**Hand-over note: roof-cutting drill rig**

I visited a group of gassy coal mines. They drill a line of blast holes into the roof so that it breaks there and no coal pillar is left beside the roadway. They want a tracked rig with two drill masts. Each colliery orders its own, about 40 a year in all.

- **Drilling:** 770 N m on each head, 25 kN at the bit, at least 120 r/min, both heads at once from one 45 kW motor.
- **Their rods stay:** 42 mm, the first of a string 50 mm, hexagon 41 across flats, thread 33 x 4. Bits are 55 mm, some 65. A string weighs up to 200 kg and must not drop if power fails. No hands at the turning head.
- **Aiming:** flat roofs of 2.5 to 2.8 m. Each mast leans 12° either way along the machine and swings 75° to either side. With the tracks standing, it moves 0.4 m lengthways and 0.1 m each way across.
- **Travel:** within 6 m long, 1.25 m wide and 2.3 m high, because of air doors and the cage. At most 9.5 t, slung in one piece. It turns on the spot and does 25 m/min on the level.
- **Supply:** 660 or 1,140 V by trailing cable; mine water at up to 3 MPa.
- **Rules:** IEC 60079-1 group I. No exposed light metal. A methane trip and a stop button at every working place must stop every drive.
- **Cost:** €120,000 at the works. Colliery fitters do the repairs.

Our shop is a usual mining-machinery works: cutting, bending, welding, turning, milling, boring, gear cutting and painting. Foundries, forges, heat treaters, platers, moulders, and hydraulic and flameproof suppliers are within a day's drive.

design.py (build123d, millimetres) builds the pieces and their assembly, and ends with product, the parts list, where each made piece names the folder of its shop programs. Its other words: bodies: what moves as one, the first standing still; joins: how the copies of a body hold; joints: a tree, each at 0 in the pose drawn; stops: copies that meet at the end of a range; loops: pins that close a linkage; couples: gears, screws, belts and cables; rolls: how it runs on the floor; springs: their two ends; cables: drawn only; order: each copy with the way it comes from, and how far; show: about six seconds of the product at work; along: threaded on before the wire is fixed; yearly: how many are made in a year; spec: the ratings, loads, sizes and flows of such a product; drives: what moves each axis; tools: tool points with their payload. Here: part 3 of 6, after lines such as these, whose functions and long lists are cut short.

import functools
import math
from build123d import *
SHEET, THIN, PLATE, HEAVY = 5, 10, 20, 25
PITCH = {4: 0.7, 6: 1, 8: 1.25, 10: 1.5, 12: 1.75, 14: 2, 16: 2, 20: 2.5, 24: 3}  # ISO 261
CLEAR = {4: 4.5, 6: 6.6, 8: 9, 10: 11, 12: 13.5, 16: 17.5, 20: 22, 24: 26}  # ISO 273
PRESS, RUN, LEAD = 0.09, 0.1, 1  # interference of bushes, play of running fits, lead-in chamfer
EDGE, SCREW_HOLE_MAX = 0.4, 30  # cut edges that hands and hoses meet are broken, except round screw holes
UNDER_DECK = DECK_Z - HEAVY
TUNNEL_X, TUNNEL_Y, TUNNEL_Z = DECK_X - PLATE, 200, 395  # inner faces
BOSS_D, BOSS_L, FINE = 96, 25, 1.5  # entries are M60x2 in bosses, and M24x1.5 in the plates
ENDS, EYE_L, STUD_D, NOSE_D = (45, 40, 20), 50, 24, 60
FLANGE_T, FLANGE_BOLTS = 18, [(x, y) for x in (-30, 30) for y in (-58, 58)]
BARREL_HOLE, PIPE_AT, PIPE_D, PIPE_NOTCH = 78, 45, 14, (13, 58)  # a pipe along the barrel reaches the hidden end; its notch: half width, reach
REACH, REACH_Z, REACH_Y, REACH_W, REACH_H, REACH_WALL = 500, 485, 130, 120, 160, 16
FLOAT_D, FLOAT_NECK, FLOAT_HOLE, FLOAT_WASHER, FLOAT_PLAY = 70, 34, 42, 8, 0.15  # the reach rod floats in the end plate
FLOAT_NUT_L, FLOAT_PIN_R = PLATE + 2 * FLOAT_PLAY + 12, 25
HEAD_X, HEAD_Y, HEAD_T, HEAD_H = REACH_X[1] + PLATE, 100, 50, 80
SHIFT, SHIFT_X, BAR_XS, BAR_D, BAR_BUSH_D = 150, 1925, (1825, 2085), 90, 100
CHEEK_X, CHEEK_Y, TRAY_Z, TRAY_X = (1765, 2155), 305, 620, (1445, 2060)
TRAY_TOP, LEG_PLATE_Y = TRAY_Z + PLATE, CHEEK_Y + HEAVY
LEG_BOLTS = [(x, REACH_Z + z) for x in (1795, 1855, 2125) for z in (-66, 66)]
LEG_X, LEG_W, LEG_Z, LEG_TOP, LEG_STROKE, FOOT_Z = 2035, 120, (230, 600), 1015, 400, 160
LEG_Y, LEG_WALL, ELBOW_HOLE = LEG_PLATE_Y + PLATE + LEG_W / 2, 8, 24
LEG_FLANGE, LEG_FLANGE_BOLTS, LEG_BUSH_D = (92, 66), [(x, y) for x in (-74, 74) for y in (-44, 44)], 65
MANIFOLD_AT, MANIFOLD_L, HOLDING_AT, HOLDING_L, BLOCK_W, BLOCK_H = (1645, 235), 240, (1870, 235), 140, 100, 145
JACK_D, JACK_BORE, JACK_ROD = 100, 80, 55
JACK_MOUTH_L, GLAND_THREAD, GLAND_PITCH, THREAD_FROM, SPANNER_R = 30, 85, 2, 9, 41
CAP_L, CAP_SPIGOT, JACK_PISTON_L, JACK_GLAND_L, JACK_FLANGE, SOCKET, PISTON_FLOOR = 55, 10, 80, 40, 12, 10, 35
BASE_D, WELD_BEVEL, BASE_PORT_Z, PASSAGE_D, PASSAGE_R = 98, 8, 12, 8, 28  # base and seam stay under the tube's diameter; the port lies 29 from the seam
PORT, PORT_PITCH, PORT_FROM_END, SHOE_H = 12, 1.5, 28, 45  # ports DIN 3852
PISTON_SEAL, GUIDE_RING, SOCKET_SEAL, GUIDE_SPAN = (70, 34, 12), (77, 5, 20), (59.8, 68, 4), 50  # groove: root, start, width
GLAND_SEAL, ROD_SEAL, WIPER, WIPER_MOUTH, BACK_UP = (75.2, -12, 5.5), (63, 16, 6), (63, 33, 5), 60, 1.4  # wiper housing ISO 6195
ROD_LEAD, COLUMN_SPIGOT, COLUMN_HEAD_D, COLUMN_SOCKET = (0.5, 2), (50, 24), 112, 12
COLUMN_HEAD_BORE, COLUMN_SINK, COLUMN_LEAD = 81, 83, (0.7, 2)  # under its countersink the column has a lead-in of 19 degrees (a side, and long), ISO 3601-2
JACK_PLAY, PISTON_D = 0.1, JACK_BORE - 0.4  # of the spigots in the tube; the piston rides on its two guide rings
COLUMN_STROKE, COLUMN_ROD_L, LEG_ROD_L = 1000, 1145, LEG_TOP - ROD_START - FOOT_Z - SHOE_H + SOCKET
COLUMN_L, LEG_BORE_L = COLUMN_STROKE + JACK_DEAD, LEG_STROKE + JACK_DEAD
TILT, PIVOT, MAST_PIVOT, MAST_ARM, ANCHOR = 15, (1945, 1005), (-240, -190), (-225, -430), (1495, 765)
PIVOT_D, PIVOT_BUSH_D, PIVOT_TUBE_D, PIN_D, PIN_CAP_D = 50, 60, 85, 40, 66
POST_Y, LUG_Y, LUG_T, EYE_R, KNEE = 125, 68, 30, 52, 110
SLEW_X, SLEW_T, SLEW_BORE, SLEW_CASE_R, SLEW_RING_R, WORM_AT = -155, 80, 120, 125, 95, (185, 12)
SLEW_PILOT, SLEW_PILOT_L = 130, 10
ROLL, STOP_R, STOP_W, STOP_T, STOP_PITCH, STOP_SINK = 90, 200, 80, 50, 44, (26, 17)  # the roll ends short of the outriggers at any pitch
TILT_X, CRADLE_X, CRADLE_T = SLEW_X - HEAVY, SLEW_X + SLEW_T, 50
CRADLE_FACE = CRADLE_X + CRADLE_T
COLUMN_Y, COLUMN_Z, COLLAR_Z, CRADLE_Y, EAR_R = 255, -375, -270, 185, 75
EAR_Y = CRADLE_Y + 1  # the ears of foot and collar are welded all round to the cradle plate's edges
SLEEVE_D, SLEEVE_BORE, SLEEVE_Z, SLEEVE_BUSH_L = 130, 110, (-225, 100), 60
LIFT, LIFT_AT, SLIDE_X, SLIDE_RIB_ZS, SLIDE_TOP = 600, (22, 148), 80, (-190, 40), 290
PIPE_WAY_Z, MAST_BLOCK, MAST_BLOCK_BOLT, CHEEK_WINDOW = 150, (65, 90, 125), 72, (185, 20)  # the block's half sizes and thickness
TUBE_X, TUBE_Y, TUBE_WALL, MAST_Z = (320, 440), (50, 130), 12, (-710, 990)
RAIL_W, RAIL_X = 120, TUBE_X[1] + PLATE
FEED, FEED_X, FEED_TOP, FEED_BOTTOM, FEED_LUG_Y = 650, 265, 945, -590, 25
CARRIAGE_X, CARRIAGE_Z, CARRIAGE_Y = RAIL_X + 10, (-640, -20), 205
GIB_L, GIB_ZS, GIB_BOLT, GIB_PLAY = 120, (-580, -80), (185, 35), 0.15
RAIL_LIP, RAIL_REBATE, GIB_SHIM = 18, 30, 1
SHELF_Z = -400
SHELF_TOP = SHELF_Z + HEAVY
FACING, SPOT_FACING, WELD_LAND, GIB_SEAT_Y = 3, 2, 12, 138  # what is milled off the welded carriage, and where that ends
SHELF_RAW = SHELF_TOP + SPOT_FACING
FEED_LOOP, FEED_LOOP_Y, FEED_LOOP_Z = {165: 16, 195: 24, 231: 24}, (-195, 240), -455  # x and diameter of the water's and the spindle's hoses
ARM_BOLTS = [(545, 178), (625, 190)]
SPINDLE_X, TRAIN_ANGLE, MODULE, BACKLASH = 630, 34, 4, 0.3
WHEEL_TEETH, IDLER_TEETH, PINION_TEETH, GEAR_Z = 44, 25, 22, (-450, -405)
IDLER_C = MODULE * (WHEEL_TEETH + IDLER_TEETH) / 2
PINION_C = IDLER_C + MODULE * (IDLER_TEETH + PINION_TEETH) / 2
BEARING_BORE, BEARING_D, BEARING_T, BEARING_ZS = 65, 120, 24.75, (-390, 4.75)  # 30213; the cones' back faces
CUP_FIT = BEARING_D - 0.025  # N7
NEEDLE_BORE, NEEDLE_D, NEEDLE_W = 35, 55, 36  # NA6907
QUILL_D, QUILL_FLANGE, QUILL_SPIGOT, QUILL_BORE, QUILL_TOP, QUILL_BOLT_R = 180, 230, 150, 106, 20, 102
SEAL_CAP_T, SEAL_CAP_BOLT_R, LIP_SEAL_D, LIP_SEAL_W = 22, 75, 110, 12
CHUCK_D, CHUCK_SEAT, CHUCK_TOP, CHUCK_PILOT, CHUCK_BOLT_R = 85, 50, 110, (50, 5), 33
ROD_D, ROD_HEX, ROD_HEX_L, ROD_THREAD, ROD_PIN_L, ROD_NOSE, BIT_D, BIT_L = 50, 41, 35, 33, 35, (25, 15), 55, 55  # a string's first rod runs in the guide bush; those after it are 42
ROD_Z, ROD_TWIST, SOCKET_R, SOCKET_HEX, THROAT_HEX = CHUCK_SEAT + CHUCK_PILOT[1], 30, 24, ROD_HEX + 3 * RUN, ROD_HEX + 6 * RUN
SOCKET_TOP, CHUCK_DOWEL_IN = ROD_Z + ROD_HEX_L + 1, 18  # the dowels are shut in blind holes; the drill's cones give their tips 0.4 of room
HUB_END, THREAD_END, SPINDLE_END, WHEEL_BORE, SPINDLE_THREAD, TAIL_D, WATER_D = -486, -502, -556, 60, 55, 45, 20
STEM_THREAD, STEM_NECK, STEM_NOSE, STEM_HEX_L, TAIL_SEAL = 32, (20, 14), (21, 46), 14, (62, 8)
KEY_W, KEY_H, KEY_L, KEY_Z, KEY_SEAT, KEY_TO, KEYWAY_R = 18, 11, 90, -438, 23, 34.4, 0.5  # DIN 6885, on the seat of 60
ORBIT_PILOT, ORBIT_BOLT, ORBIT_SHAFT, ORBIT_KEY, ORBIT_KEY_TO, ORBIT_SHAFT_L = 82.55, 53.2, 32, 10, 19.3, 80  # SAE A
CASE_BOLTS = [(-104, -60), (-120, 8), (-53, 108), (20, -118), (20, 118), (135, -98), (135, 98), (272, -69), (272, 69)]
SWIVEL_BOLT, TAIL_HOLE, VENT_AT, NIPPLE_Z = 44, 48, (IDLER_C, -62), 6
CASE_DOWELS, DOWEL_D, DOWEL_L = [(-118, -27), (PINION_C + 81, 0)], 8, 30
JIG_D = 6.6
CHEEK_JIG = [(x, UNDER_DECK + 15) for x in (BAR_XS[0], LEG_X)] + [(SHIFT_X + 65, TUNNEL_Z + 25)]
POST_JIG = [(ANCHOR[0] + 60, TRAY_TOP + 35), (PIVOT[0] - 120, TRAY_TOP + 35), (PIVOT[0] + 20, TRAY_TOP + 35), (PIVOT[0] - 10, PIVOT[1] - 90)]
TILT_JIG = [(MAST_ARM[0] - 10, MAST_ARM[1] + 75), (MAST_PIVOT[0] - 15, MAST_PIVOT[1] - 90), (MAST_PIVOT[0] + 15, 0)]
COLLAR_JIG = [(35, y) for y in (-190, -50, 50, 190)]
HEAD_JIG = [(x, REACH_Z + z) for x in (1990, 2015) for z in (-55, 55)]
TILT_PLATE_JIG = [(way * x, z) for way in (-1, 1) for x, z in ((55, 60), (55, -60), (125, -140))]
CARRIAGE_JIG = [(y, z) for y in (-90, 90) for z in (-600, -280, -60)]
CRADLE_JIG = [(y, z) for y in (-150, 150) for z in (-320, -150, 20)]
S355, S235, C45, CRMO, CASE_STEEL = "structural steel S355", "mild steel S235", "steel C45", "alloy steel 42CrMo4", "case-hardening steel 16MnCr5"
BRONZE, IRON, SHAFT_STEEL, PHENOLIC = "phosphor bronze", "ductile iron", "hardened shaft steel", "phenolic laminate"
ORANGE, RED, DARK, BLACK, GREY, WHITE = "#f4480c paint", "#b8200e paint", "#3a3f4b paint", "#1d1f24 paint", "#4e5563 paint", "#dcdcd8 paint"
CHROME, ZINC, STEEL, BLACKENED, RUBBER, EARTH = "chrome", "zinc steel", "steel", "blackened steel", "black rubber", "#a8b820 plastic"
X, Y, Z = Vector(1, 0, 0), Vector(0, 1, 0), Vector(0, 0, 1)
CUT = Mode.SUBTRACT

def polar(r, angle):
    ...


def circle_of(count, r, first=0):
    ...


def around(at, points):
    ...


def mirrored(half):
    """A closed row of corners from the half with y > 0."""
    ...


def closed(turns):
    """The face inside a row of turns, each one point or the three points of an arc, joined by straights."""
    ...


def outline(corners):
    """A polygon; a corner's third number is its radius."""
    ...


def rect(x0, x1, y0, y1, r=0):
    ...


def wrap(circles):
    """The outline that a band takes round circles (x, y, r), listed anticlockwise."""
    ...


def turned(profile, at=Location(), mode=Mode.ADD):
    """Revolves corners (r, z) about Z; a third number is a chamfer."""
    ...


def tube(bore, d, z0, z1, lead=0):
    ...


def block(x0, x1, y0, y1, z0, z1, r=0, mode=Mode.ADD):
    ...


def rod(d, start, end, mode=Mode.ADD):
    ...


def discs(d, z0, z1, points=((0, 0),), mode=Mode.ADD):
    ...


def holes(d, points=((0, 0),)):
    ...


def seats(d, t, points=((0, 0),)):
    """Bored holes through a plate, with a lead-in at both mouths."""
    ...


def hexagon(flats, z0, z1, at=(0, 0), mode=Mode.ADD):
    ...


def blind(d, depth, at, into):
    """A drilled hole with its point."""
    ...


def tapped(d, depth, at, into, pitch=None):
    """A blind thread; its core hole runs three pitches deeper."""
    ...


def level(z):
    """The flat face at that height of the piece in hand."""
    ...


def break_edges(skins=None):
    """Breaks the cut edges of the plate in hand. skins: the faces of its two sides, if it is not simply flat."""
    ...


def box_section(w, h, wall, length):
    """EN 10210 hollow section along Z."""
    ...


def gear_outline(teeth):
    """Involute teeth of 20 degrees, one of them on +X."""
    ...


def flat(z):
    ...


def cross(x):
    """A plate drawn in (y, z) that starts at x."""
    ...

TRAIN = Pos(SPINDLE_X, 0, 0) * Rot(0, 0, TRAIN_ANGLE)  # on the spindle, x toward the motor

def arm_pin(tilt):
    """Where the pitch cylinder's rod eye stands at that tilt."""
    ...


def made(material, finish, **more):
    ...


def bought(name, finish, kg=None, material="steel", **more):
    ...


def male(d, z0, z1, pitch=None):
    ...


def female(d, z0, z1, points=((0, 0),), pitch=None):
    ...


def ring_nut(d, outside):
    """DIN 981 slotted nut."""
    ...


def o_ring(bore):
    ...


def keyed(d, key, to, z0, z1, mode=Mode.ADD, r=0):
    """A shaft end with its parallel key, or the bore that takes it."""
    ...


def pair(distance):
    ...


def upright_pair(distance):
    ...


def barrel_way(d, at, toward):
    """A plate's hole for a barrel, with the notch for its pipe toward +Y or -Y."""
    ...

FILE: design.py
@made(C45, ZINC, threads=female(STUD_D, 0, FLOAT_NUT_L))
def make_float_nut():
    """Set with a pin spanner and thread lock, it clamps the washer on the rod and leaves the end plate free across."""
    neck = PLATE + 2 * FLOAT_PLAY
    with BuildPart() as p:
        turned([(STUD_D / 2, 0), (FLOAT_NECK / 2, 0, 0.5), (FLOAT_NECK / 2, neck), (FLOAT_D / 2, neck), (FLOAT_D / 2, FLOAT_NUT_L, LEAD), (STUD_D / 2, FLOAT_NUT_L)])
        holes(8, pair(FLOAT_PIN_R))
    return p.part


@made(S355, DARK)
def make_reach_end():
    with BuildPart() as p:
        extrude(rect(-TUNNEL_Y - 5, TUNNEL_Y + 5, TUNNEL_Z - 2, UNDER_DECK + 2, 10), PLATE)
        break_edges()
        holes(FLOAT_HOLE, [(0, REACH_Z)])
    return p.part


def head_cheek():
    low, high, end = REACH_Z - HEAD_H, REACH_Z + HEAD_H, BAR_XS[1] + HEAD_H
    extrude(outline([(HEAD_X, low), (end, low, 50), (end, high, 50), (HEAD_X, high)]), HEAD_T)
    break_edges()
    seats(BAR_BUSH_D, HEAD_T, [(x, REACH_Z) for x in BAR_XS])
    holes(JIG_D, HEAD_JIG)
    for x in BAR_XS:
        rod(8, (x, low, HEAD_T / 2), (x, REACH_Z, HEAD_T / 2), CUT)  # grease


@made(S355, DARK)
def make_barrel_cheek():
    with BuildPart() as p:
        head_cheek()
        barrel_way(BARREL_HOLE + 2, (SHIFT_X, REACH_Z), 1)
    return p.part


@made(S355, DARK)
def make_rod_cheek():
    with BuildPart() as p:
        head_cheek()
        holes(STUD_D + 1, [(SHIFT_X, REACH_Z)])
    return p.part


# ---------------------------------------------------------------- End carriage

@made(SHAFT_STEEL, CHROME)
def make_guide_bar():
    with BuildPart() as p:
        turned([(0, 0), (BAR_D / 2, 0, 2), (BAR_D / 2, 2 * LEG_PLATE_Y - 1, 2), (0, 2 * LEG_PLATE_Y - 1)])
    return p.part


@made(S355, DARK)
def make_carriage_cheek():
    with BuildPart() as p:
        extrude(outline([(CHEEK_X[0], TUNNEL_Z - 5, 20), (CHEEK_X[1], TUNNEL_Z - 5, 20), (CHEEK_X[1], UNDER_DECK + 10, 10), (TRAY_X[1] + 10, TRAY_Z), (CHEEK_X[0], TRAY_Z)]), HEAVY)
        break_edges()
        seats(BAR_D + RUN, HEAVY, [(x, REACH_Z) for x in BAR_XS])
        barrel_way(BARREL_HOLE, (SHIFT_X, REACH_Z), 1)
        holes(16, LEG_BOLTS)
        holes(JIG_D, CHEEK_JIG)
    return p.part


def block_screws(length):
    return pair(length / 2 - 18)


@made(S355, "#c8340e paint")
def make_tray():
    edge = MANIFOLD_AT[1] + BLOCK_W / 2 + 5
    with BuildPart() as p:
        extrude(outline(mirrored([(TRAY_X[0], edge, 30), (CHEEK_X[0] - 60, edge, 30), (CHEEK_X[0], CHEEK_Y + 12, 20), (TRAY_X[1], CHEEK_Y + 12, 10)])), PLATE)
        holes(10, [spot for (x, y), length in ((MANIFOLD_AT, MANIFOLD_L), (HOLDING_AT, HOLDING_L)) for way in (-1, 1) for spot in around((x, way * y), block_screws(length))])
        break_edges()
    return p.part


@made(S355, DARK)
def make_tray_bolster():
    """Carries the posts across to the cheeks"""
    with BuildPart() as p:
        extrude(rect(CHEEK_X[0] + 8, TRAY_X[1] - 8, -CHEEK_Y, CHEEK_Y), HEAD_T)
    return p.part


@made(S355, RED)
def make_post():
    """Takes the pitch cylinder's push from its anchor to the pivot."""
    heel = [(TRAY_X[0] + 12, TRAY_TOP, 0), (PIVOT[0], TRAY_TOP, 0), (PIVOT[0], ANCHOR[1] + EYE_R, 0), (*ANCHOR, EYE_R)]
    with BuildPart() as p:
        extrude(wrap([(PIVOT[0] - 230, TRAY_TOP, 0), (PIVOT[0] + 55, TRAY_TOP, 0), (*PIVOT, 55)]), HEAVY)
        extrude(wrap(heel), HEAVY)
        fillet(edges().filter_by(Axis.Z).filter_by_position(Axis.Y, ANCHOR[1] + EYE_R - 1, ANCHOR[1] + EYE_R + 1).sort_by(Axis.X)[-1], 60)
        break_edges()
        seats(PIVOT_D, HEAVY, [PIVOT, ANCHOR])
        holes(JIG_D, POST_JIG)
        holes(PIN_CAP_D + 10, [arm_pin(TILT)])  # way for the pitch cylinder's pin
    return p.part


def valve_block(length, ports):
    with BuildPart() as p:
        block(-length / 2, length / 2, -BLOCK_W / 2, BLOCK_W / 2, 0, BLOCK_H - 20, 4)
        for k in range(ports):
            x = (k - (ports - 1) / 2) * 42
            hexagon(27, BLOCK_H - 20, BLOCK_H, (x, 0))
            for z in (38, 92):
                rod(28, (x, -BLOCK_W / 2 - 16, z), (x, BLOCK_W / 2 + 16, z))  # valve cartridges
        holes(CLEAR[10], block_screws(length))
    return p.part


@bought("hose manifold block, 12 ways", "#a9b5ac paint", 21)
def make_manifold():
    return valve_block(MANIFOLD_L, 4)


@bought("counterbalance valve block, 4 cartridges", "#a9b5ac paint", 12)
def make_holding_valve():
    return valve_block(HOLDING_L, 2)


# ---------------------------------------------------------------- Outriggers and roof jacks

@made(S355, DARK)
def make_leg_plate():
    with BuildPart() as p:
        extrude(rect(*CHEEK_X, TUNNEL_Z, UNDER_DECK, 15), PLATE)
        barrel_way(BARREL_HOLE, (SHIFT_X, REACH_Z), 1)
        break_edges()
        holes(CLEAR[16], LEG_BOLTS)
        holes(12, around((SHIFT_X, REACH_Z), FLANGE_BOLTS))
    return p.part


LEG_PORT_Z = LEG_TOP - CAP_L - LEG_BORE_L + PORT_FROM_END


@made(S355, DARK)
def make_leg_tube():
    with BuildPart() as p:
        box_section(LEG_W, LEG_W, LEG_WALL, LEG_Z[1] - LEG_Z[0])
        rod(ELBOW_HOLE, (0, 0, LEG_PORT_Z - LEG_Z[0]), (0, LEG_W, LEG_PORT_Z - LEG_Z[0]), CUT)
    return p.part


@made(S355, DARK)
def make_leg_end():
    with BuildPart() as p:
        extrude(rect(-LEG_W / 2, LEG_W / 2, -LEG_W / 2, LEG_W / 2, 12), PLATE)
        seats(LEG_BUSH_D, PLATE)
    return p.part


def leg_flange(bore, bolt_hole):
    with BuildPart() as p:
        extrude(rect(-LEG_FLANGE[0], LEG_FLANGE[0], -LEG_FLANGE[1], LEG_FLANGE[1], 14), PLATE)
        holes(bore)
        holes(bolt_hole, LEG_FLANGE_BOLTS)
    return p.part


@made(S355, DARK)
def make_leg_flange():
    return leg_flange(JACK_D + 1, 12)


@made(S355, ORANGE)
def make_barrel_flange():
    return leg_flange(JACK_D + 0.4, CLEAR[12])


GLAND_CORE = GLAND_THREAD - 1.1 * GLAND_PITCH


def jack_thread(z):
    return female(GLAND_THREAD, z + JACK_MOUTH_L, z + THREAD_FROM, pitch=GLAND_PITCH)


def jack_mouth(z, bore=JACK_BORE):
    """The corners of the gland's thread, and of the cone under it that leads the seals into the bore, which ends at z."""
    return [(GLAND_THREAD / 2, z + JACK_MOUTH_L, 0.5), (GLAND_THREAD / 2, z + THREAD_FROM), (GLAND_CORE / 2, z + THREAD_FROM), (GLAND_CORE / 2, z + 5), (bore / 2, z)]


def jack_barrel(length, top):
    """Honed cylinder tube, H8."""
    with BuildPart() as p:
        turned([(JACK_BORE / 2, 0), (JACK_D / 2, 0), *top])
        rod(PORT, (0, 0, length - PORT_FROM_END), (JACK_D, 0, length - PORT_FROM_END), CUT)
    return p.part


@made(S355, ORANGE, threads=jack_thread(LEG_BORE_L))
def make_leg_barrel():
    return jack_barrel(LEG_BORE_L, [(JACK_D / 2, LEG_BORE_L + JACK_MOUTH_L, LEAD), *jack_mouth(LEG_BORE_L)])


def column_lead():
    """The cone that takes the seals over from the head. It opens wider than the head's bore and the free O-ring, so no edge stands in their way."""
    r = JACK_BORE / 2 + COLUMN_LEAD[0]
    top = COLUMN_L - (COLUMN_SINK / 2 - r)
    return [(r, top), (JACK_BORE / 2, top - COLUMN_LEAD[1])]


@made(S355, CHROME)
def make_column():
    return jack_barrel(COLUMN_L, [(JACK_D / 2, COLUMN_L), (COLUMN_SINK / 2, COLUMN_L), *column_lead()])


@made(S355, WHITE, threads=jack_thread(0))
def make_column_head():
    """The column is too long for the lathe: its thread lies in this head, which a socket centres and a fillet weld holds"""
    socket, r = (JACK_D + JACK_PLAY) / 2, COLUMN_HEAD_D / 2
    with BuildPart() as p:
        turned([(socket, 0), (socket, -COLUMN_SOCKET, 0.5), (r, -COLUMN_SOCKET), (r, JACK_MOUTH_L, LEAD), *jack_mouth(0, COLUMN_HEAD_BORE)])
    return p.part


def rod_lead(end, way):
    """The cone that leads a rod's end into its socket; it passes the gland's seals behind a fitting sleeve."""
    return [(JACK_ROD / 2 - ROD_LEAD[0], end), (JACK_ROD / 2, end + way * ROD_LEAD[1])]


def jack_rod(length):
    with BuildPart() as p:
        turned([(0, 0), *rod_lead(0, 1), *rod_lead(length, -1)[::-1], (0, length)])
        tapped(20, 32, (0, 0, 0), Z)
        tapped(20, 32, (0, 0, length), -Z)
    return p.part


@made(SHAFT_STEEL, CHROME)
def make_leg_rod():
    return jack_rod(LEG_ROD_L)


@made(SHAFT_STEEL, CHROME)
def make_column_rod():
    return jack_rod(COLUMN_ROD_L)


def jack_base(underside):
    """Its spigot centres it in the tube, and backs the bevelled seam."""
    top, spigot = CAP_L + CAP_SPIGOT, (JACK_BORE - JACK_PLAY) / 2
    turned([*underside, (BASE_D / 2, 0, LEAD), (BASE_D / 2, CAP_L, WELD_BEVEL), (spigot, CAP_L), (spigot, top, LEAD), (0, top)])
    tapped(PORT, 16, (BASE_D / 2, 0, BASE_PORT_Z), -X, PORT_PITCH)
    blind(PASSAGE_D, top - BASE_PORT_Z, (PASSAGE_R, 0, top), -Z)


@made(S355, ORANGE)
def make_leg_base():
    with BuildPart() as p:
        jack_base([(0, 0)])
    return p.part


@made(S355, ORANGE)
def make_column_base():
    """Its spigot and the cradle's collar take the column's moment."""
    r, end = (COLUMN_SPIGOT[0] - 3 * RUN) / 2, -COLUMN_SPIGOT[1]
    with BuildPart() as p:
        jack_base([(0, end), (r, end, LEAD), (r, 0)])
        tapped(16, 30, (0, 0, end), Z)
    return p.part


def groove(seal, face, rising=True):
    """The four corners of a seal's groove in the face of that diameter."""
    root, start, width = seal
    corners = [(face / 2, start), (root / 2, start), (root / 2, start + width), (face / 2, start + width)]
    return corners if rising else corners[::-1]


GUIDE_RINGS = [(GUIDE_RING[0], GUIDE_RING[1] + z, GUIDE_RING[2]) for z in (0, GUIDE_SPAN)]


@made(IRON, STEEL)
def make_jack_piston():
    """Long enough to stand for a stop tube at full stroke."""
    d, seat = PISTON_D, (JACK_ROD + RUN) / 2
    with BuildPart() as p:
        turned([(34, 0), (d / 2, 0, LEAD), *groove(GUIDE_RINGS[0], d), *groove(PISTON_SEAL, d), *groove(GUIDE_RINGS[1], d), (d / 2, JACK_PISTON_L, LEAD), (seat, JACK_PISTON_L, 0.5),
                *groove(SOCKET_SEAL, 2 * seat, False), (seat, PISTON_FLOOR), (CLEAR[20] / 2, PISTON_FLOOR), (CLEAR[20] / 2, 21), (16.5, 21), (16.5, 2), (34, 2)])  # the recess lets the oil under it
    return p.part


def wiper_housing(wiper, bore, mouth, end):
    """The corners of a wiper's groove, from the open end where its lip stands out."""
    corners = groove(wiper, bore, end < wiper[1])
    return [(mouth / 2, end), (mouth / 2, corners[0][1]), *corners[1:]]


GLAND_RELIEF, GLAND_TOP = (GLAND_THREAD - 3, JACK_MOUTH_L - 4, 4), JACK_MOUTH_L + JACK_FLANGE


@made(IRON, BLACKENED, threads=male(GLAND_THREAD, THREAD_FROM + 2, GLAND_RELIEF[1], GLAND_PITCH))
def make_jack_gland():
    """Screwed into the barrel with a pin spanner and thread lock."""
    d, bore, flange = JACK_BORE - JACK_PLAY, JACK_ROD + RUN, (JACK_D - 2 * RUN) / 2
    with BuildPart() as p:
        turned([(bore / 2, -JACK_GLAND_L, LEAD), (d / 2 - 3, -JACK_GLAND_L, LEAD), (d / 2 - 3, -20), (d / 2, -17), *groove(GLAND_SEAL, d), (d / 2, THREAD_FROM + 2), (GLAND_THREAD / 2, THREAD_FROM + 2, 1.5),
                *groove(GLAND_RELIEF, GLAND_THREAD)[:3], (flange, JACK_MOUTH_L), (flange, GLAND_TOP, 0.5), *wiper_housing(WIPER, bore, WIPER_MOUTH, GLAND_TOP), *groove(ROD_SEAL, bore, False)])
        for x, y in pair(SPANNER_R):
            blind(6, 6, (x, y, GLAND_TOP), -Z)
    return p.part


def seal_ring(seal, face):
    root, start, width = seal
    with BuildPart() as p:
        tube(*sorted((root, face)), start + 0.6, start + width - 0.6)
    return p.part


@bought("compact piston seal 80x70x12 with two anti-extrusion rings, 40 MPa", RUBBER, material="rubber NBR")
def make_piston_seal():
    return seal_ring(PISTON_SEAL, JACK_BORE + 1.5)

def guide_ring(seat, face):
    root, start, width = seat
    with BuildPart() as p:
        tube(*sorted((root, face)), start + 0.15, start + width - 0.15)
    return p.part


@bought("guide strip 20 x 1.5 for a bore of 80, resin-bonded fabric, scarf cut", "#5a4a30 plastic", material=PHENOLIC, flexible=True)
def make_guide_ring():
    return guide_ring(GUIDE_RING, JACK_BORE - RUN / 2)


@bought("rod seal 55x63x6", RUBBER, material="rubber NBR")
def make_rod_seal():
    return seal_ring(ROD_SEAL, JACK_ROD - 1.2)


def wiper_ring(wiper, shaft, way):
    """way: toward which end of Z its lip stands out."""
    root, start, width = wiper
    middle, half, lip = start + width / 2, width / 2 - 0.3, shaft / 2 - 0.6
    with BuildPart() as p:
        turned([(r, middle + way * z) for r, z in ((lip + 1.2, -half), (root / 2, -half), (root / 2, half), (lip + 2.6, half), (lip + 1, half + 4), (lip, half + 4))])
    return p.part


@bought("rod wiper 55x63x5", RUBBER, material="rubber NBR")
def make_rod_wiper():
    return wiper_ring(WIPER, JACK_ROD, 1)


@bought("split back-up ring 75.2x80x1.4, PTFE", "white plastic", material="PTFE", flexible=True)
def make_back_up_ring():
    root, start, width = GLAND_SEAL
    with BuildPart() as p:
        tube(root, JACK_BORE, start + width - BACK_UP, start + width)
    return p.part


@bought("ORING 75x3", RUBBER, material="rubber NBR")
def make_gland_ring():
    return o_ring(75)


@bought("ORING 54x3", RUBBER, material="rubber NBR")
def make_socket_ring():
    return o_ring(54)


def in_groove(seal):
    return flat(seal[1] + seal[2] / 2)


@made(S355, GREY)
def make_leg_foot():
    """Z points down, as on its rod."""
    seat = (JACK_ROD + RUN) / 2
    with BuildPart() as p:
        turned([(seat, 0, LEAD), (48, 0, 2), (48, SHOE_H - 22), (78, SHOE_H - 12), (78, SHOE_H, 2), (16.5, SHOE_H), (16.5, 24), (CLEAR[20] / 2, 24), (CLEAR[20] / 2, SOCKET), (seat, SOCKET)])
    return p.part


CROWN_D, CROWN_H, CROWN_FLOOR, CROWN_SLOT = 140, 72, 45, 44


@made(C45, BLACK)
def make_roof_pad():
    seat = (JACK_ROD + RUN) / 2
    with BuildPart() as p:
        turned([(seat, 0, LEAD), (40, 0), (CROWN_D / 2, 24), (CROWN_D / 2, CROWN_H), (CROWN_D / 2 - 6, CROWN_H), (CROWN_D / 2 - 26, CROWN_FLOOR), (16.5, CROWN_FLOOR), (16.5, 24),
                (CLEAR[20] / 2, 24), (CLEAR[20] / 2, SOCKET), (seat, SOCKET)])
        with Locations((0, 0, CROWN_FLOOR + 5)), PolarLocations(0, 3, 0, 180):
            Box(2 * CROWN_D, CROWN_SLOT, CROWN_H, align=(Align.CENTER, Align.CENTER, Align.MIN), mode=CUT)  # leaves six claws
    return p.part


def check_valve():
    discs(PORT, -12, 0)
    discs(20, 0, 30)
    block(-12, 55, -28, 28, 30, 80, 4)


@bought("pilot-operated check valve, swivel stud M12x1.5 taper", BLACK, 1.4, threads=male(PORT, 0, -12, PORT_PITCH))
def make_lock_valve():
    with BuildPart() as p:
        check_valve()
    return p.part


@bought("prop valve: pilot-operated check with yield valve set to 7 MPa, swivel stud M12x1.5 taper", BLACK, 1.6, threads=male(PORT, 0, -12, PORT_PITCH))
def make_yield_valve():
    with BuildPart() as p:
        check_valve()
        rod(24, (55, 0, 62), (85, 0, 62))  # yield cartridge
    return p.part


ELBOW_R = JACK_D / 2 + 25


@bought("hose elbow, stud M12x1.5 taper, DIN 3852 C", ZINC, 0.1, threads=male(PORT, 0, -8, PORT_PITCH))
def make_hose_elbow():
    with BuildPart() as p:
        discs(PORT, -8, 0)
        discs(18, 0, 16)
        block(-18, 10, -9, 9, 16, 34, 3)
    return p.part


# ---------------------------------------------------------------- Tilt bracket, slew drive and cradle

CASE_SCREWS, RING_SCREWS = circle_of(8, SLEW_CASE_R, 22.5), circle_of(12, SLEW_RING_R, 15)
STOP_SCREWS, TILT_STOPS, CRADLE_STOP = circle_of(4, STOP_PITCH / math.sqrt(2), 45), around((0, STOP_W), pair(STOP_R)), (0, -STOP_R)
ROLL_BLOCK, ROLL_BLOCK_X, ROLL_BLOCK_SCREWS = (90, -125, 75), (20, 85), around((0, -148), pair(28))  # half width, bottom and top; out from the cradle's face
SLEW_SPIGOT_R = (SLEW_PILOT - RUN / 2) / 2  # the two spigots carry the mast's shear
SLEW = "heavy-duty enclosed worm slew drive 11000 N m, 9 inch, gearbox 61:1, self-locking, with orbital motor 250 cm3"


@made(S355, ORANGE)
def make_tilt_plate():
    """Its ears carry the roll's stops"""
    tip = STOP_R + STOP_W / 2 + 5
    half = [(150, -165, 40), (150, -50, 40), (tip, STOP_W / 2 - 10, 15), (tip, 140, 15)]
    with BuildPart() as p:
        extrude(outline(half + [(-y, *rest) for y, *rest in reversed(half)]), HEAVY)
        break_edges()
        seats(SLEW_PILOT, HEAVY)
        holes(CLEAR[16], CASE_SCREWS)
        holes(16, [spot for at in TILT_STOPS for spot in around(at, STOP_SCREWS)])
        holes(JIG_D, TILT_PLATE_JIG)
    return p.part


@made(S355, ORANGE)
def make_roll_stop():
    """One on the cradle's back meets one on each ear of the tilt plate, with the 60 kN of the stalled worm"""
    with BuildPart() as p:
        block(-STOP_W / 2, STOP_W / 2, -STOP_W / 2, STOP_W / 2, 0, STOP_T)
        holes(CLEAR[16], STOP_SCREWS)
        discs(STOP_SINK[0], STOP_T - STOP_SINK[1], STOP_T, STOP_SCREWS, CUT)
    return p.part


@made(S355, ORANGE)
def make_tilt_lug():
    with BuildPart() as p:
        extrude(wrap([(TILT_X, -165, 0), (TILT_X, 115, 0), (TILT_X - 22, 115, 0), (MAST_PIVOT[0] + 60 - KNEE, MAST_PIVOT[1], 60), (*MAST_ARM, EYE_R)]), LUG_T)
        break_edges()
        holes(PIVOT_TUBE_D + 0.4, [MAST_PIVOT])
        seats(PIVOT_D, LUG_T, [MAST_ARM])
        holes(JIG_D, TILT_JIG)
    return p.part


@made(S355, ORANGE)
def make_pivot_tube():
    """Bored after welding."""
    with BuildPart() as p:
        tube(PIVOT_BUSH_D, PIVOT_TUBE_D, 0, 2 * POST_Y - 1, LEAD)
        rod(8, (0, 0, POST_Y - 0.5), (-PIVOT_TUBE_D, 0, POST_Y - 0.5), CUT)
    return p.part


@bought(SLEW, "#f8742c paint", 46, "cast iron", threads=female(16, 0, 30, CASE_SCREWS))
def make_slew_case():
    with BuildPart() as p:
        turned([(SLEW_BORE / 2, -SLEW_PILOT_L), (SLEW_SPIGOT_R, -SLEW_PILOT_L, LEAD), (SLEW_SPIGOT_R, 0), (150, 0), (150, SLEW_T - 8, 6), (112.05, SLEW_T - 8), (112.05, 60.1), (135.1, 60.1), (135.1, 34.9), (112.05, 34.9), (112.05, 19.9), (SLEW_BORE / 2, 19.9)])
        block(-85, 85, 138, WORM_AT[0], 0, 50)
        rod(80, (-115, *WORM_AT), (115, *WORM_AT))  # worm
        rod(76, (115, *WORM_AT), (255, *WORM_AT))  # motor
        discs(16, 0, 30, CASE_SCREWS, CUT)
    return p.part


@bought(SLEW, STEEL, 16, threads=female(16, SLEW_T, SLEW_T - 26, RING_SCREWS))
def make_slew_ring():
    with BuildPart() as p:
        turned([(SLEW_BORE / 2, 20), (112, 20), (112, 35), (135, 35), (135, 60), (112, 60), (112, SLEW_T), (SLEW_SPIGOT_R, SLEW_T), (SLEW_SPIGOT_R, SLEW_T + SLEW_PILOT_L, LEAD), (SLEW_BORE / 2, SLEW_T + SLEW_PILOT_L)])
        discs(16, SLEW_T - 26, SLEW_T, RING_SCREWS, CUT)
    return p.part


@made(S355, ORANGE)
def make_cradle_plate():
    with BuildPart() as p:
        extrude(outline([(-CRADLE_Y, COLUMN_Z - HEAVY - 12, 5), (CRADLE_Y, COLUMN_Z - HEAVY - 12, 5), (CRADLE_Y, 135, 120), (-CRADLE_Y, 135, 120)]), CRADLE_T)
        break_edges()
        seats(SLEW_PILOT, CRADLE_T)
        holes(CLEAR[16], RING_SCREWS)
        holes(16, around(CRADLE_STOP, STOP_SCREWS))
        holes(12, ROLL_BLOCK_SCREWS)
        holes(JIG_D, CRADLE_JIG)
    return p.part


@bought("roll manifold, 13 ways, each with a live swivel coupling, 21 MPa", ORANGE, 16)
def make_roll_manifold():
    """The hoses come straight through the slew drive to its swivels, so none is twisted or bent behind the slide."""
    half, bottom, top = ROLL_BLOCK
    with BuildPart() as p:
        block(-half, half, bottom, top, *ROLL_BLOCK_X, 4)
        block(-45, 45, bottom - 40, bottom + 12, 0, HEAVY, 4)
        discs(23, -15, ROLL_BLOCK_X[0], circle_of(3, 15) + circle_of(10, 43))
        holes(CLEAR[12], ROLL_BLOCK_SCREWS)
    return p.part


COLUMNS, LIFTS = upright_pair(COLUMN_Y), around((LIFT_AT[0], 0), upright_pair(LIFT_AT[1]))


@made(S355, ORANGE)
def make_cradle_foot():
    """Its ears are no wider than the columns, so that it rolls past the outriggers."""
    r = JACK_D / 2
    with BuildPart() as p:
        extrude(outline(mirrored([(CRADLE_FACE, EAR_Y), (-r, EAR_Y), (-r, COLUMN_Y + r, r - 2), (r, COLUMN_Y + r, r - 2), (EAR_R, CRADLE_Y - 60, 50)])), HEAVY)
        break_edges()
        seats(COLUMN_SPIGOT[0], HEAVY, COLUMNS)
        holes(JIG_D, COLLAR_JIG)
    return p.part


@made(S355, ORANGE)
def make_cradle_collar():
    tip = COLUMN_Y + EAR_R
    with BuildPart() as p:
        extrude(outline(mirrored([(CRADLE_FACE, EAR_Y), (-EAR_R, EAR_Y), (-EAR_R, tip, 70), (EAR_R, tip, 70)])), HEAVY)
        break_edges()
        seats(JACK_D + RUN, HEAVY, COLUMNS)
        holes(CLEAR[STUD_D], LIFTS)
        holes(JIG_D, COLLAR_JIG)
    return p.part


@made(S355, ORANGE)
def make_cradle_web():
    with BuildPart() as p:
        extrude(rect(CRADLE_FACE, EAR_R - 10, COLUMN_Z, COLLAR_Z), PLATE)
    return p.part


# ---------------------------------------------------------------- Lift slide and feed beam

@made(S355, ORANGE)
def make_sleeve():
    """Its seats are finished after welding."""
    length, r = SLEEVE_Z[1] - SLEEVE_Z[0], SLEEVE_BORE / 2
    with BuildPart() as p:
        turned([(r, 0, LEAD), (SLEEVE_D / 2, 0, LEAD), (SLEEVE_D / 2, length, LEAD), (r, length, LEAD), (r, length - SLEEVE_BUSH_L), (r - 2, length - SLEEVE_BUSH_L), (r - 2, SLEEVE_BUSH_L), (r, SLEEVE_BUSH_L)])
        rod(8, (0, 0, length / 2), (SLEEVE_D, 0, length / 2), CUT)
    return p.part


def slide_rib(inner, back):
    """Embraces the fronts of both sleeves; the middle is cut away for the hoses."""
    tip = COLUMN_Y + SLEEVE_D / 2 - 5
    extrude(outline(mirrored([(SLIDE_X - 14, inner, 10), (back, inner, 10), (back, COLUMN_Y), (45, COLUMN_Y), (45, tip), (SLIDE_X, tip)])), PLATE)
    holes(SLEEVE_D + 0.4, COLUMNS)


@made(S355, ORANGE)
def make_upper_rib():
    with BuildPart() as p:
        slide_rib(104, CRADLE_FACE + 4)
        holes(NOSE_D + 1, LIFTS)
        break_edges()
    return p.part


@made(S355, ORANGE)
def make_lower_rib():
    with BuildPart() as p:
        slide_rib(LIFT_AT[1] + 42, 44)
    return p.part


@made(S355, ORANGE)
def make_slide_plate():
    wide, bottom = COLUMN_Y + SLEEVE_D / 2 - 5, SLIDE_RIB_ZS[0] - 12
    half = [(wide, bottom, 10), (wide, SLEEVE_Z[1] - 15, 15), (TUBE_Y[1] + 45, SLIDE_TOP, 20)]
    with BuildPart() as p:
        extrude(outline(half + [(-y, *rest) for y, *rest in reversed(half)]), HEAVY)
        block(-88, 88, PIPE_WAY_Z - 22, PIPE_WAY_Z + 30, 0, HEAVY, 20, CUT)  # way for the lift's pipes
        break_edges()
    return p.part


@bought("mast manifold block, 9 ways, 21 MPa", ORANGE, 20)
def make_mast_manifold():
    """Stands over a cheek's window, outside the columns, where both hose loops have room."""
    x, y, t = MAST_BLOCK
    with BuildPart() as p:
        block(-x, x, -y, y, 0, t, 4)
        holes(CLEAR[10], upright_pair(MAST_BLOCK_BOLT))
    return p.part


@made(S355, ORANGE)
def make_slide_cheek():
    start, front = SLIDE_X + HEAVY, TUBE_X[1] - 40
    with BuildPart() as p:
        extrude(outline([(start, SLIDE_RIB_ZS[0]), (215, SLIDE_RIB_ZS[0], 40), (TUBE_X[0] + 15, -400, 100), (TUBE_X[0] + 15, -660, 15), (front, -660, 15), (front, 400, 15),
                         (235, 400, 25), (215, SLIDE_TOP - 10, 25), (start, SLIDE_TOP - 10)]), PLATE)
        extrude(Pos(*CHEEK_WINDOW) * rect(-60, 60, -45, 45, 30), PLATE, mode=CUT)
        holes(10, around(CHEEK_WINDOW, upright_pair(MAST_BLOCK_BOLT)))
        break_edges()
    return p.part


@made(S355, ORANGE)
def make_beam_tube():
    with BuildPart() as p:
        box_section(TUBE_X[1] - TUBE_X[0], TUBE_Y[1] - TUBE_Y[0], TUBE_WALL, MAST_Z[1] - MAST_Z[0])
    return p.part


@made(S355, ORANGE)
def make_feed_rail():
    """Face, edge and rebate are milled on the welded beam, and left bare."""
    with BuildPart() as p:
        block(-PLATE / 2, PLATE / 2, -RAIL_W / 2, RAIL_W / 2, 0, MAST_Z[1] - MAST_Z[0])
        block(-PLATE / 2, PLATE / 2 - RAIL_LIP, RAIL_W / 2 - RAIL_REBATE, RAIL_W / 2, 0, MAST_Z[1] - MAST_Z[0], mode=CUT)
    return p.part


@made(S355, ORANGE)
def make_beam_foot():
    with BuildPart() as p:
        extrude(rect(TUBE_X[0] - 25, RAIL_X, -TUBE_Y[1] - 12, TUBE_Y[1] + 12, 10), PLATE)
        break_edges()
    return p.part


@made(S355, ORANGE)
def make_beam_head():
    with BuildPart() as p:
        extrude(outline(mirrored([(FEED_X - 55, 70, 20), (TUBE_X[0] - 40, TUBE_Y[1] + 12, 20), (RAIL_X, TUBE_Y[1] + 12)])), PLATE)
        holes(24, [(TUBE_X[1] - 90, 0)])  # for an eye bolt to sling the mast
        break_edges()
    return p.part


@made(S355, ORANGE)
def make_feed_lug():
    with BuildPart() as p:
        extrude(wrap([(FEED_X, FEED_TOP, 44), (TUBE_X[1] - 10, FEED_TOP - 30, 0), (TUBE_X[1] - 10, MAST_Z[1], 0), (FEED_X - 44, MAST_Z[1], 0)]), PLATE)
        seats(PIN_D, PLATE, [(FEED_X, FEED_TOP)])
    return p.part


# ---------------------------------------------------------------- Carriage and rotary head

GIB_SCREWS = [(way * GIB_BOLT[0], z + dz) for way in (-1, 1) for z in GIB_ZS for dz in (-GIB_BOLT[1], GIB_BOLT[1])]
QUILL_BOLTS, SEAL_CAP_SCREWS = circle_of(6, QUILL_BOLT_R, 30), circle_of(4, SEAL_CAP_BOLT_R, 45)


def in_train(points):
    """Places of the gear train, seen from the mast."""
    return [tuple((TRAIN * Pos(x, y)).position)[:2] for x, y in points]


@made(S355, ORANGE)
def make_carriage_plate():
    """The four gibs' seats are milled in one plane on the welded carriage, and left bare."""
    with BuildPart() as p:
        extrude(rect(-CARRIAGE_Y, CARRIAGE_Y, *CARRIAGE_Z, 15), HEAVY)
        break_edges()
        block(-GIB_SEAT_Y, GIB_SEAT_Y, *CARRIAGE_Z, -FACING, EDGE)
        chamfer(level(-FACING).edges().filter_by(Axis.X), EDGE)
        holes(CLEAR[12], GIB_SCREWS)
        holes(JIG_D, CARRIAGE_JIG)
    return p.part


KEEPER_X, GIB_Y = RAIL_X - RAIL_LIP - GIB_PLAY, (TUBE_Y[1] + 14, CARRIAGE_Y - 3)
GIB_BACK, GIB_STEP = KEEPER_X + GIB_SHIM, (RAIL_X + GIB_PLAY, TUBE_Y[0] + RAIL_W + GIB_PLAY)
GIB_HOLES, GIB_GREASE_X = [(GIB_BOLT[0], way * GIB_BOLT[1]) for way in (-1, 1)], RAIL_X - 6


@made(BRONZE, "bronze")
def make_gib():
    with BuildPart() as p:
        block(GIB_BACK, CARRIAGE_X, *GIB_Y, -GIB_L / 2, GIB_L / 2)
        block(GIB_BACK, GIB_STEP[0], GIB_Y[0], GIB_STEP[1], -GIB_L / 2, GIB_L / 2, mode=CUT)
        for y, z in GIB_HOLES:
            rod(CLEAR[12], (GIB_BACK, y, z), (CARRIAGE_X, y, z), CUT)
        rod(8, (GIB_GREASE_X, GIB_Y[1], 0), (GIB_GREASE_X, GIB_STEP[1], 0), CUT)  # grease
    return p.part


@made(S235, ZINC)
def make_gib_shim():
    """A thinner one takes up the wear."""
    with BuildPart() as p:
        extrude(rect(GIB_STEP[1] + 1, GIB_Y[1], -GIB_L / 2, GIB_L / 2), GIB_SHIM)
        holes(CLEAR[12], GIB_HOLES)
    return p.part


@made(BRONZE, "bronze")
def make_gib_keeper():
    with BuildPart() as p:
        block(*GIB_Y, -GIB_L / 2, GIB_L / 2, -PLATE, 0)
        holes(12, GIB_HOLES)
    return p.part


@made(S355, ORANGE)
def make_carriage_lug():
    with BuildPart() as p:
        extrude(wrap([(FEED_X, FEED_BOTTOM, 42), (CARRIAGE_X - FACING, CARRIAGE_Z[0] + 8, 0), (CARRIAGE_X - FACING, FEED_BOTTOM + 100, 0)]), PLATE)
        seats(PIN_D, PLATE, [(FEED_X, FEED_BOTTOM)])
    return p.part


SHELF_X = CARRIAGE_X + HEAVY
HEAD_SEATS = {QUILL_SPIGOT: 0, NEEDLE_BORE: IDLER_C, ORBIT_PILOT: PINION_C}
SPOT_FACES, SPOT_NECK = [(0, QUILL_FLANGE + 2), (PINION_C, 140)], 50


def head_blank():
    extrude(flat(-FACING) * outline([(SHELF_X, -160), (SPINDLE_X + 100, -160, 80), (SPINDLE_X + 300, 70, 90), (SPINDLE_X + 300, 235, 85), (SPINDLE_X + 60, 235, 150), (SHELF_X, CARRIAGE_Y - 15)]),
            FACING + HEAVY + SPOT_FACING)
    for d, x in HEAD_SEATS.items():
        holes(d, in_train([(x, 0)]))
    holes(12, in_train(QUILL_BOLTS + around((PINION_C, 0), upright_pair(ORBIT_BOLT))))
    holes(10, in_train(CASE_BOLTS + [VENT_AT]) + ARM_BOLTS)
    holes(DOWEL_D, in_train(CASE_DOWELS))


@made(S355, ORANGE)
def make_head_plate():
    """Once it is welded, its underside is faced for the gear case, all but the seam's land, and its top under housing, axle cap and motor."""
    with BuildPart() as p:
        head_blank()
        block(SHELF_X + WELD_LAND, 1000, -1000, 1000, -FACING, 0, mode=CUT)
        chamfer([edge for z in (0, HEAVY + SPOT_FACING) for edge in level(z).outer_wire().edges() if edge.center().X > SHELF_X + WELD_LAND + 1], EDGE)  # all but the seam's
        for x, d in SPOT_FACES:
            discs(d, HEAVY, HEAVY + SPOT_FACING, in_train([(x, 0)]), CUT)
        extrude(TRAIN * flat(HEAVY) * rect(0, PINION_C, -SPOT_NECK / 2, SPOT_NECK / 2), SPOT_FACING, mode=CUT)
        for d, x in HEAD_SEATS.items():
            seats(d, HEAVY, in_train([(x, 0)]))
    return p.part


@made(S355, ORANGE)
def make_head_gusset():
    with BuildPart() as p:
        extrude(outline([(SHELF_X, SHELF_RAW), (SPINDLE_X + 50, SHELF_RAW), (SPINDLE_X + 50, SHELF_TOP + 40), (SHELF_X + 30, -150), (SHELF_X, -150)]), PLATE)
    return p.part


@made(S355, ORANGE)
def make_hose_arm():
    """Reaches round the carriage's edge, and carries the moving end of the feed's hose loop in bulkhead couplings"""
    (first, _), (last, _) = ARM_BOLTS
    inner, outer = FEED_LOOP_Y[1] - 25, FEED_LOOP_Y[1] + 25
    with BuildPart() as p:
        extrude(outline([(min(FEED_LOOP) - 25, inner, 10), (first - 25, inner, 5), (first - 25, 160, 10), (last + 25, 160, 10), (last + 25, outer, 50), (min(FEED_LOOP) - 25, outer, 10)]), PLATE)
        break_edges()
        holes(CLEAR[10], ARM_BOLTS)
        for x, d in FEED_LOOP.items():
            holes(d + 2, [(x, FEED_LOOP_Y[1])])
    return p.part


@made(S355, ORANGE)
def make_spindle_housing():
    low, high, seat = BEARING_ZS[0], BEARING_ZS[1] - BEARING_T, CUP_FIT / 2
    spigot = (QUILL_SPIGOT - 0.05) / 2
    with BuildPart() as p:
        turned([(seat, low, LEAD), (spigot, low, LEAD), (spigot, SHELF_TOP), (QUILL_FLANGE / 2, SHELF_TOP, LEAD), (QUILL_FLANGE / 2, SHELF_TOP + PLATE, LEAD), (QUILL_D / 2, SHELF_TOP + PLATE),
                (QUILL_D / 2, QUILL_TOP, LEAD), (seat, QUILL_TOP, LEAD), (seat, high), (QUILL_BORE / 2, high), (QUILL_BORE / 2, low + BEARING_T), (seat, low + BEARING_T)])
        holes(CLEAR[12], QUILL_BOLTS)
        for x, y in SEAL_CAP_SCREWS:
            tapped(8, 16, (x, y, QUILL_TOP), -Z)
        rod(8, (QUILL_D / 2, 0, NIPPLE_Z), (QUILL_D / 2 - 12, 0, NIPPLE_Z), CUT)
        rod(8 - PITCH[8], (QUILL_D / 2, 0, NIPPLE_Z), (0, 0, NIPPLE_Z), CUT)  # grease enters over the upper bearing
    return p.part


@made(S355, ORANGE)
def make_seal_cap():
    bore, spigot = CHUCK_D / 2 + 1, (BEARING_D - RUN) / 2
    with BuildPart() as p:
        turned([(bore, -8), (spigot, -8, LEAD), (spigot, 0), (QUILL_D / 2, 0, 0.5), (QUILL_D / 2, SEAL_CAP_T, 2), (LIP_SEAL_D / 2, SEAL_CAP_T, LEAD), (LIP_SEAL_D / 2, SEAL_CAP_T - LIP_SEAL_W), (bore, SEAL_CAP_T - LIP_SEAL_W)])
        holes(CLEAR[8], SEAL_CAP_SCREWS)
    return p.part


def lip_seal(shaft, seat, width):
    rim, lip = seat / 2 + 0.15, shaft / 2 - 0.4
    with BuildPart() as p:
        turned([(rim, 0), (rim, width), (lip, width), (lip, 2), (shaft / 2 + 3, 2), (shaft / 2 + 3, width - 3), (seat / 2 - 3, width - 3), (seat / 2 - 3, 0)])
    return p.part


@bought("double lip shaft seal 85x110x12", RUBBER, material="rubber NBR")
def make_lip_seal():
    return lip_seal(CHUCK_D, LIP_SEAL_D, LIP_SEAL_W)


@bought("double lip shaft seal 45x62x8", RUBBER, material="rubber NBR")
def make_tail_seal():
    return lip_seal(TAIL_D, *TAIL_SEAL)


@made(S355, ORANGE)
def make_slinger():
    bore = (CHUCK_D - PRESS) / 2
    with BuildPart() as p:
        turned([(bore, 0, LEAD), (QUILL_D / 2, 0, LEAD), (QUILL_D / 2, 14), (bore + 14, 30), (bore, 30, LEAD)])
    return p.part


WHEEL_SEAT, WHEEL_FIT, JOURNAL_FITS = (HUB_END + 1, BEARING_ZS[0] + 1), WHEEL_BORE - 0.02, (BEARING_BORE + 0.01, BEARING_BORE + 0.025)  # k5 below, m5 above
CONE_W, CHUCK_BOLTS, CHUCK_DOWELS, LOCK_Z = 23, circle_of(6, CHUCK_BOLT_R, 45), circle_of(2, CHUCK_BOLT_R, 15), SPINDLE_END + STEM_NECK[1] / 2
WAIST = (BEARING_ZS[0] + CONE_W + 2, BEARING_ZS[1] - CONE_W - 2)


@made(CRMO, STEEL, threads=male(SPINDLE_THREAD, THREAD_END, HUB_END - 3, 2) + female(24, SPINDLE_END, SPINDLE_END + STEM_THREAD, pitch=FINE))
def make_spindle():
    """Relieved between its bearings; its tail passes out through the gear case to the swivel."""
    thread, seat, (low, high), waist = SPINDLE_THREAD / 2, WHEEL_FIT / 2, (d / 2 for d in JOURNAL_FITS), BEARING_BORE / 2 - 1
    pilot, pin, nose, stem = (CHUCK_PILOT[0] - RUN) / 2, ROD_THREAD / 2 + 0.5, (ROD_NOSE[0] + RUN) / 2, STEM_NOSE[0] / 2
    pin_end, nose_end, stem_end = ROD_Z - ROD_PIN_L - 1, ROD_Z - ROD_PIN_L - ROD_NOSE[1] - 3, SPINDLE_END + STEM_NOSE[1] + 3
    core, tapped_to = (24 - FINE) / 2, SPINDLE_END + STEM_THREAD
    with BuildPart() as p:
        turned([(12, SPINDLE_END), (TAIL_D / 2, SPINDLE_END, 2), (TAIL_D / 2, THREAD_END), (thread, THREAD_END, 1.5), (thread, HUB_END - 3), (thread - 1.5, HUB_END - 3), (thread - 1.5, WHEEL_SEAT[0]),
                (seat, WHEEL_SEAT[0], 0.5), (seat, WHEEL_SEAT[1]), (low, WHEEL_SEAT[1], LEAD), (low, WAIST[0]), (waist, WAIST[0] + 5), (waist, WAIST[1] - 5), (high, WAIST[1]), (high, BEARING_ZS[1]),
                (CHUCK_D / 2, BEARING_ZS[1], 0.5), (CHUCK_D / 2, CHUCK_SEAT, 2), (pilot, CHUCK_SEAT), (pilot, ROD_Z, 0.5), (pin, ROD_Z, 0.5), (pin, pin_end), (nose, pin_end, 1.5), (nose, nose_end),
                (WATER_D / 2, nose_end), (WATER_D / 2, stem_end), (stem, stem_end), (stem, tapped_to + 5), (core, tapped_to + 3), (core, tapped_to), (12, tapped_to)])
        extrude(cross(KEY_SEAT) * key_outline(), KEY_H, mode=CUT)
        rod(6, (0, 0, LOCK_Z), (TAIL_D, 0, LOCK_Z), CUT)
        for x, y in CHUCK_BOLTS:
            tapped(10, 23, (x, y, CHUCK_SEAT), -Z)
    return p.part


@made(S355, STEEL)
def make_bearing_spacer():
    """Faced to leave the bearings 0.05 of play, so that the nut clamps wheel and cones solid."""
    with BuildPart() as p:
        tube(BEARING_BORE + 1, 80, BEARING_ZS[0] + CONE_W, BEARING_ZS[1] - CONE_W, LEAD)
    return p.part


def socket_body():
    pilot, bore = CHUCK_PILOT[0] / 2, (ROD_HEX - 1) / 2
    turned([(pilot, CHUCK_SEAT, 0.5), (CHUCK_D / 2, CHUCK_SEAT, LEAD), (CHUCK_D / 2, SOCKET_TOP, LEAD), (bore, SOCKET_TOP), (bore, ROD_Z + 0.5), (pilot, ROD_Z + 0.5)])


def socket_chamber():
    """The room that the rod's hexagon sweeps as it twists from the forward flanks to the reverse ones: an arc and a tooth for each corner."""
    lost, tooth = math.degrees(math.acos(SOCKET_HEX / 2 / SOCKET_R)) - 30, SOCKET_HEX / 2 / math.cos(math.radians(30 - ROD_TWIST / 2))
    turns = []
    for corner in range(0, 360, 60):
        turns.append([Vector(*polar(SOCKET_R, corner + angle)) for angle in (lost, ROD_TWIST / 2, ROD_TWIST - lost)])
        turns.append([Vector(*polar(tooth, corner + 30 + ROD_TWIST / 2))])
    return closed(turns)


@made(CRMO, STEEL)
def make_drive_socket():
    """Drives the rod by its hexagon both ways, so that only the joint at the clamp opens in reverse. A wear piece; each size of hexagon has its own."""
    with BuildPart() as p:
        socket_body()
        extrude(flat(CHUCK_SEAT) * socket_chamber(), SOCKET_TOP - CHUCK_SEAT, mode=CUT)
        holes(CLEAR[10], CHUCK_BOLTS)
        for at in CHUCK_DOWELS:
            blind(DOWEL_D, CHUCK_DOWEL_IN, (*at, SOCKET_TOP), -Z)
    return p.part


def lock_cap_body():
    bore = (ROD_HEX - 1) / 2
    turned([(bore, SOCKET_TOP), (CHUCK_D / 2, SOCKET_TOP, LEAD), (CHUCK_D / 2, CHUCK_TOP, LEAD), (SOCKET_R + 1, CHUCK_TOP), (bore, CHUCK_TOP - 5)])


@made(CRMO, STEEL)
def make_lock_cap():
    """The chuck is worked from the levers alone. Turning forward twists the hexagon's six corners under these lips, which take the feed's pull of 35 kN with
    410 MPa; a twelfth of a turn back, with the rod in the clamp, brings them in line with the throat, and the head draws off"""
    with BuildPart() as p:
        lock_cap_body()
        extrude(Rot(0, 0, ROD_TWIST) * flat(SOCKET_TOP) * outline(circle_of(6, THROAT_HEX / math.sqrt(3))), CHUCK_TOP - SOCKET_TOP, mode=CUT)
        holes(CLEAR[10], CHUCK_BOLTS)
        for at in CHUCK_DOWELS:
            blind(DOWEL_D + RUN / 2, DOWEL_L - CHUCK_DOWEL_IN, (*at, SOCKET_TOP), Z)
    return p.part


def key_outline():
    return wrap([(0, KEY_Z + way * (KEY_L - KEY_W) / 2, KEY_W / 2) for way in (-1, 1)])


@bought("parallel key DIN 6885 A 18x11x90", STEEL)
def make_wheel_key():
    with BuildPart() as p:
        extrude(cross(KEY_SEAT) * key_outline(), KEY_H)
    return p.part


@bought("ring nut KM11 M55x2, self-locking", STEEL, threads=female(SPINDLE_THREAD, 0, 11, pitch=2))
def make_spindle_nut():
    return ring_nut(SPINDLE_THREAD, 75)


TAPER, NEEDLE = "taper roller bearing 30213, 65x120x24.75", "needle roller bearing NA6907, 35x55x36"


@bought(TAPER, STEEL, 0.75)
def make_bearing_cone():
    with BuildPart() as p:
        turned([(BEARING_BORE / 2, 0, LEAD), (44, 0), (55.5, 4.75), (50.5, CONE_W), (BEARING_BORE / 2, CONE_W, LEAD)])
    return p.part


@bought(TAPER, STEEL, 0.38)
def make_bearing_cup():
    with BuildPart() as p:
        turned([(55.53, 4.75), (BEARING_D / 2, 4.75), (BEARING_D / 2, BEARING_T, LEAD), (50.53, BEARING_T), (50.53, CONE_W)])
    return p.part


@bought(NEEDLE, STEEL, 0.12)
def make_needle_inner():
    with BuildPart() as p:
        tube(NEEDLE_BORE, 42, 0, NEEDLE_W)
    return p.part


@bought(NEEDLE, STEEL, 0.19)
def make_needle_outer():
    with BuildPart() as p:
        tube(42.04, NEEDLE_D, 0, NEEDLE_W)
    return p.part


GEAR_W, WHEEL_HUB_D, PINION_W, NEEDLE_SEAT = GEAR_Z[1] - GEAR_Z[0], 82, 52, NEEDLE_D - 0.02


@made(CASE_STEEL, STEEL)
def make_gear_wheel():
    length, hub, teeth = BEARING_ZS[0] - HUB_END, WHEEL_HUB_D / 2, GEAR_Z[0] - HUB_END
    with BuildPart() as p:
        extrude(flat(teeth) * gear_outline(WHEEL_TEETH), GEAR_W)
        turned([(0, 0), (hub + 4, 0, LEAD), (hub + 4, teeth - 3), (hub + 7, teeth), (hub + 3, teeth + GEAR_W), (hub, teeth + GEAR_W + 3), (hub, length), (0, length)])
        seats(WHEEL_BORE, length)
        keyed(WHEEL_BORE, KEY_W, KEY_TO, 0, length, CUT, KEYWAY_R)
    return p.part


@made(CASE_STEEL, STEEL)
def make_idler_gear():
    with BuildPart() as p:
        extrude(gear_outline(IDLER_TEETH), GEAR_W)
        seats(NEEDLE_SEAT, GEAR_W)
    return p.part


@made(CASE_STEEL, STEEL)
def make_pinion():
    with BuildPart() as p:
        extrude(gear_outline(PINION_TEETH), PINION_W)
        seats(ORBIT_SHAFT, PINION_W)
        keyed(ORBIT_SHAFT, ORBIT_KEY, ORBIT_KEY_TO, 0, PINION_W, CUT, KEYWAY_R)
    return p.part


NEEDLE_Z, END_PLAY = GEAR_Z[0] + (GEAR_W - NEEDLE_W) / 2, 0.2


@made(CRMO, STEEL)
def make_idler_axle():
    r, face = NEEDLE_BORE / 2 - 0.01, GEAR_Z[0] - END_PLAY
    with BuildPart() as p:
        turned([(0, face - 8), (35, face - 8, LEAD), (35, face), (20.5, face), (20.5, NEEDLE_Z), (r, NEEDLE_Z), (r, SHELF_TOP - 1, LEAD), (0, SHELF_TOP - 1)])
        tapped(16, 26, (0, 0, SHELF_TOP - 1), -Z)
    return p.part


@made(C45, STEEL)
def make_thrust_ring():
    bore, face = (NEEDLE_BORE + RUN) / 2, GEAR_Z[1] + END_PLAY
    with BuildPart() as p:
        turned([(bore, NEEDLE_Z + NEEDLE_W), (20.5, NEEDLE_Z + NEEDLE_W), (20.5, face), (35, face), (35, SHELF_Z), (bore, SHELF_Z, 0.5)])
    return p.part


@made(S355, ZINC)
def make_axle_cap():
    with BuildPart() as p:
        tube(CLEAR[16], 44, 0, THIN)
    return p.part


@made(S355, ZINC)
def make_pinion_cap():
    with BuildPart() as p:
        tube(CLEAR[8], 44, 0, THIN)
    return p.part


ORBIT = "orbital hydraulic motor 200 cm3, 17.5 MPa, 450 N m, SAE A flange, shaft 32"
